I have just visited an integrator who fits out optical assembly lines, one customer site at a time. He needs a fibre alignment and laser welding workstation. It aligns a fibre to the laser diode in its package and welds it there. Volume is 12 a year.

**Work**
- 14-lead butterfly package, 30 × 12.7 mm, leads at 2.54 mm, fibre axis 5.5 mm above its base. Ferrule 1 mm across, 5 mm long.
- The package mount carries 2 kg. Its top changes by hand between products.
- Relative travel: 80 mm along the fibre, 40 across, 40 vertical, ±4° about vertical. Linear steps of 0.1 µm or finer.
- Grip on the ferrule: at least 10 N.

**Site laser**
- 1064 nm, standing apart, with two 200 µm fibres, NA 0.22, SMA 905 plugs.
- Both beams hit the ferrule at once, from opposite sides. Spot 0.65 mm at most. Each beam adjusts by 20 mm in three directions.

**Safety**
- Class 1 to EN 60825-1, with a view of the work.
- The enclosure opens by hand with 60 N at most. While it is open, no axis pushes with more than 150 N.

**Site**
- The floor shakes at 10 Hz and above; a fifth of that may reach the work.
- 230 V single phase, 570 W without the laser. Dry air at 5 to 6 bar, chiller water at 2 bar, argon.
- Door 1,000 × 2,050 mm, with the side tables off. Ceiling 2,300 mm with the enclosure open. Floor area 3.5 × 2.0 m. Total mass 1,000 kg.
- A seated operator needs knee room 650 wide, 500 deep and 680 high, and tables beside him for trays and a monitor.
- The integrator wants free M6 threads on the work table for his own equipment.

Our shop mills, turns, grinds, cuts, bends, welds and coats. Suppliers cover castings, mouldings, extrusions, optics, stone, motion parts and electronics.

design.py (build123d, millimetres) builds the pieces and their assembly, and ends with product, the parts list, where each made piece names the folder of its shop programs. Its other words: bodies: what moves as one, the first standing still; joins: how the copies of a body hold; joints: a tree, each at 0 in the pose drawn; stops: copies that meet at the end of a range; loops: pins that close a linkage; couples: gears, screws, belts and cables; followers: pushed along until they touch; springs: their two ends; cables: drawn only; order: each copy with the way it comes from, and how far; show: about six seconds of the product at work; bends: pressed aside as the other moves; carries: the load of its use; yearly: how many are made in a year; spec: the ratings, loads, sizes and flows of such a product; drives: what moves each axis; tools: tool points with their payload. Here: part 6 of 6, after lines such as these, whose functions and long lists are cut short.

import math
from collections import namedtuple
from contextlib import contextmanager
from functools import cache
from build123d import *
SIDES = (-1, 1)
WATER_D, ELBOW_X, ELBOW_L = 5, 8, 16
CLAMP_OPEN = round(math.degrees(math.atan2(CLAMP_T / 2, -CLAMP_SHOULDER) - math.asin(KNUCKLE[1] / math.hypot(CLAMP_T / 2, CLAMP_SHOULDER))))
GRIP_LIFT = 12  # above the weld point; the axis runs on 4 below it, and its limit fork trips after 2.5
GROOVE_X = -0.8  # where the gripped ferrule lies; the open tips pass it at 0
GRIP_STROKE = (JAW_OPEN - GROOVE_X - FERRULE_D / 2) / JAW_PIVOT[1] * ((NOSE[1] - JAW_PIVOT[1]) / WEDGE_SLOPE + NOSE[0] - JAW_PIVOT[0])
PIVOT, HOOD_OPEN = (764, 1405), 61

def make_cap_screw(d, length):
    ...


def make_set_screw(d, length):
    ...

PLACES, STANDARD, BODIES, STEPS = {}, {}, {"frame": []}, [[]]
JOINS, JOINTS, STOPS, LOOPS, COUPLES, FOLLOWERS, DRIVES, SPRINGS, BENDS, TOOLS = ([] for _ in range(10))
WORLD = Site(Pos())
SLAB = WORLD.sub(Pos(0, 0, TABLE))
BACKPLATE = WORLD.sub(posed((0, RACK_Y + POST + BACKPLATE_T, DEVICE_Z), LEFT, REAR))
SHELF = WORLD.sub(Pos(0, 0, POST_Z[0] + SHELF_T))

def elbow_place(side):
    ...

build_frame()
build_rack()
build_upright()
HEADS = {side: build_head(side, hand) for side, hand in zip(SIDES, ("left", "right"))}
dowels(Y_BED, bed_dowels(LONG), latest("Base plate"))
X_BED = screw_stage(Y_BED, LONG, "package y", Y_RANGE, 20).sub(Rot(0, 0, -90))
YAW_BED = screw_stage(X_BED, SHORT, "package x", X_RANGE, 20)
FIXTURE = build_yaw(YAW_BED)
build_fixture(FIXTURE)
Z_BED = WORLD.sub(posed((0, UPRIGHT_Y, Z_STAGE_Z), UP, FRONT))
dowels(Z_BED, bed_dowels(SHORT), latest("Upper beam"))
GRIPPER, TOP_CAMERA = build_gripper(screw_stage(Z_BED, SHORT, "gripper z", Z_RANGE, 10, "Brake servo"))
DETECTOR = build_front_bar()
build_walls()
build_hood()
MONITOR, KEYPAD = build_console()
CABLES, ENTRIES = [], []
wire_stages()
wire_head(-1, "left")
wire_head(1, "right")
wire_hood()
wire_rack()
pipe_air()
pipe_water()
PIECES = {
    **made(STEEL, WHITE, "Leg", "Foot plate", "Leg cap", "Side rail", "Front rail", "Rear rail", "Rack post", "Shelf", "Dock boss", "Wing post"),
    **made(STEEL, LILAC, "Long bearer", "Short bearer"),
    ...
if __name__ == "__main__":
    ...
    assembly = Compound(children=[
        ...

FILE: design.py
        *[at * make_cap_screw(3, 10) for at in PLACES["Cap screw M3x10"]],  # Cap screw M3x10
        *[at * make_cap_screw(3, 12) for at in PLACES["Cap screw M3x12"]],  # Cap screw M3x12
        *[at * make_cap_screw(3, 16) for at in PLACES["Cap screw M3x16"]],  # Cap screw M3x16
        *[at * make_cap_screw(3, 30) for at in PLACES["Cap screw M3x30"]],  # Cap screw M3x30
        *[at * make_cap_screw(4, 12) for at in PLACES["Cap screw M4x12"]],  # Cap screw M4x12
        *[at * make_cap_screw(4, 16) for at in PLACES["Cap screw M4x16"]],  # Cap screw M4x16
        *[at * make_cap_screw(4, 20) for at in PLACES["Cap screw M4x20"]],  # Cap screw M4x20
        *[at * make_cap_screw(4, 30) for at in PLACES["Cap screw M4x30"]],  # Cap screw M4x30
        *[at * make_cap_screw(4, 35) for at in PLACES["Cap screw M4x35"]],  # Cap screw M4x35
        *[at * make_cap_screw(5, 14) for at in PLACES["Cap screw M5x14"]],  # Cap screw M5x14
        *[at * make_cap_screw(5, 100) for at in PLACES["Cap screw M5x100"]],  # Cap screw M5x100
        *[at * make_cap_screw(6, 16) for at in PLACES["Cap screw M6x16"]],  # Cap screw M6x16
        PLACES["Cap screw M6x30"][0] * make_cap_screw(6, 30),  # Cap screw M6x30-1
        *[at * make_cap_screw(6, 35) for at in PLACES["Cap screw M6x35"]],  # Cap screw M6x35
        *[at * make_cap_screw(6, 50) for at in PLACES["Cap screw M6x50"]],  # Cap screw M6x50
        *[at * make_cap_screw(6, 70) for at in PLACES["Cap screw M6x70"]],  # Cap screw M6x70
        *[at * make_cap_screw(8, 20) for at in PLACES["Cap screw M8x20"]],  # Cap screw M8x20
        *[at * make_cap_screw(8, 25) for at in PLACES["Cap screw M8x25"]],  # Cap screw M8x25
        *[at * make_cap_screw(8, 35) for at in PLACES["Cap screw M8x35"]],  # Cap screw M8x35
        *[at * make_cap_screw(8, 90) for at in PLACES["Cap screw M8x90"]],  # Cap screw M8x90
        *[at * make_cap_screw(10, 25) for at in PLACES["Cap screw M10x25"]],  # Cap screw M10x25
        *[at * make_cap_screw(10, 100) for at in PLACES["Cap screw M10x100"]],  # Cap screw M10x100
        *[at * make_cap_screw(10, 140) for at in PLACES["Cap screw M10x140"]],  # Cap screw M10x140
        *[at * make_cap_screw(16, 50) for at in PLACES["Cap screw M16x50"]],  # Cap screw M16x50
        *[at * make_set_screw(3, 10) for at in PLACES["Set screw M3x10"]],  # Set screw M3x10
        *[at * make_set_screw(4, 4) for at in PLACES["Set screw M4x4"]],  # Set screw M4x4
        *[at * make_set_screw(4, 8) for at in PLACES["Set screw M4x8"]],  # Set screw M4x8
        PLACES["Set screw M4x20"][0] * make_set_screw(4, 20),  # Set screw M4x20-1
        *[at * make_set_screw(8, 30) for at in PLACES["Set screw M8x30"]],  # Set screw M8x30
    ])

SHOW = [
    {"move": {"gripper z": 30, "package y": -78, "left focus": 12, "right focus": 12}, "seconds": 0.9},  # under the camera
    {"move": {"package x": 15, "package yaw": 5, "left head x": 10, "right head x": 10}, "seconds": 0.4},  # it finds the package's corners
    {"move": {"package x": -15, "package yaw": -5, "left head y": 10, "right head y": 10}, "seconds": 0.5},
    {"move": {"package x": 0, "package y": 0, "package yaw": 0}, "seconds": 0.6},
    {"move": {"gripper z": -GRIP_LIFT}, "seconds": 0.6},
    {"move": {"package x": GROOVE_X}, "seconds": 0.1},  # the ferrule enters the fixed jaw's groove
    {"move": {"jaws": GRIP_STROKE}, "seconds": 0.2},
    {"move": {"left focus": 0, "right focus": 0, "left head x": 0.5 - GROOVE_X, "right head x": 0.5 + GROOVE_X, "left head y": -2.2,
              "right head y": -2.2}, "seconds": 0.6},
    {"move": {"hood": HOOD_OPEN}, "seconds": 1},  # the welds are fired with the hood shut and locked
    {"move": {"hood": 0, "jaws": 0}, "seconds": 1},
    {"move": {"package x": 0}, "seconds": 0.1},
    {"move": {"gripper z": 0, "left latch": 90, "right latch": 90}, "seconds": 0.4},
    {"move": {"left clamp": CLAMP_OPEN, "right clamp": CLAMP_OPEN}, "seconds": 0.5},  # the package lifts out
]

product = {
    "name": "Fibre alignment and laser welding workstation",
    "yearly": 12,
    "pieces": PIECES,
    "bodies": BODIES,
    "joins": JOINS,
    "joints": JOINTS,
    "stops": STOPS,
    "loops": LOOPS,
    "couples": COUPLES,
    "followers": FOLLOWERS,
    "springs": SPRINGS,
    "bends": BENDS,
    "drives": DRIVES,
    "tools": TOOLS,
    "cables": CABLES,
    "order": STEPS[0],
    "show": SHOW,
    "carries": [{"on": ["Fixture deck-1"], "newtons": 20}],
    "spec": {"grams": 865000, "volts": 230, "watts": 570,
             "flows": [{"of": "water", "bar": 2, "bore": 2.5,
                        **{end: FIXTURE.sub(elbow_place(side)).point((ELBOW_L - 2, 0, ELBOW_X)) for end, side in zip(("in", "out"), SIDES)}}]},
}
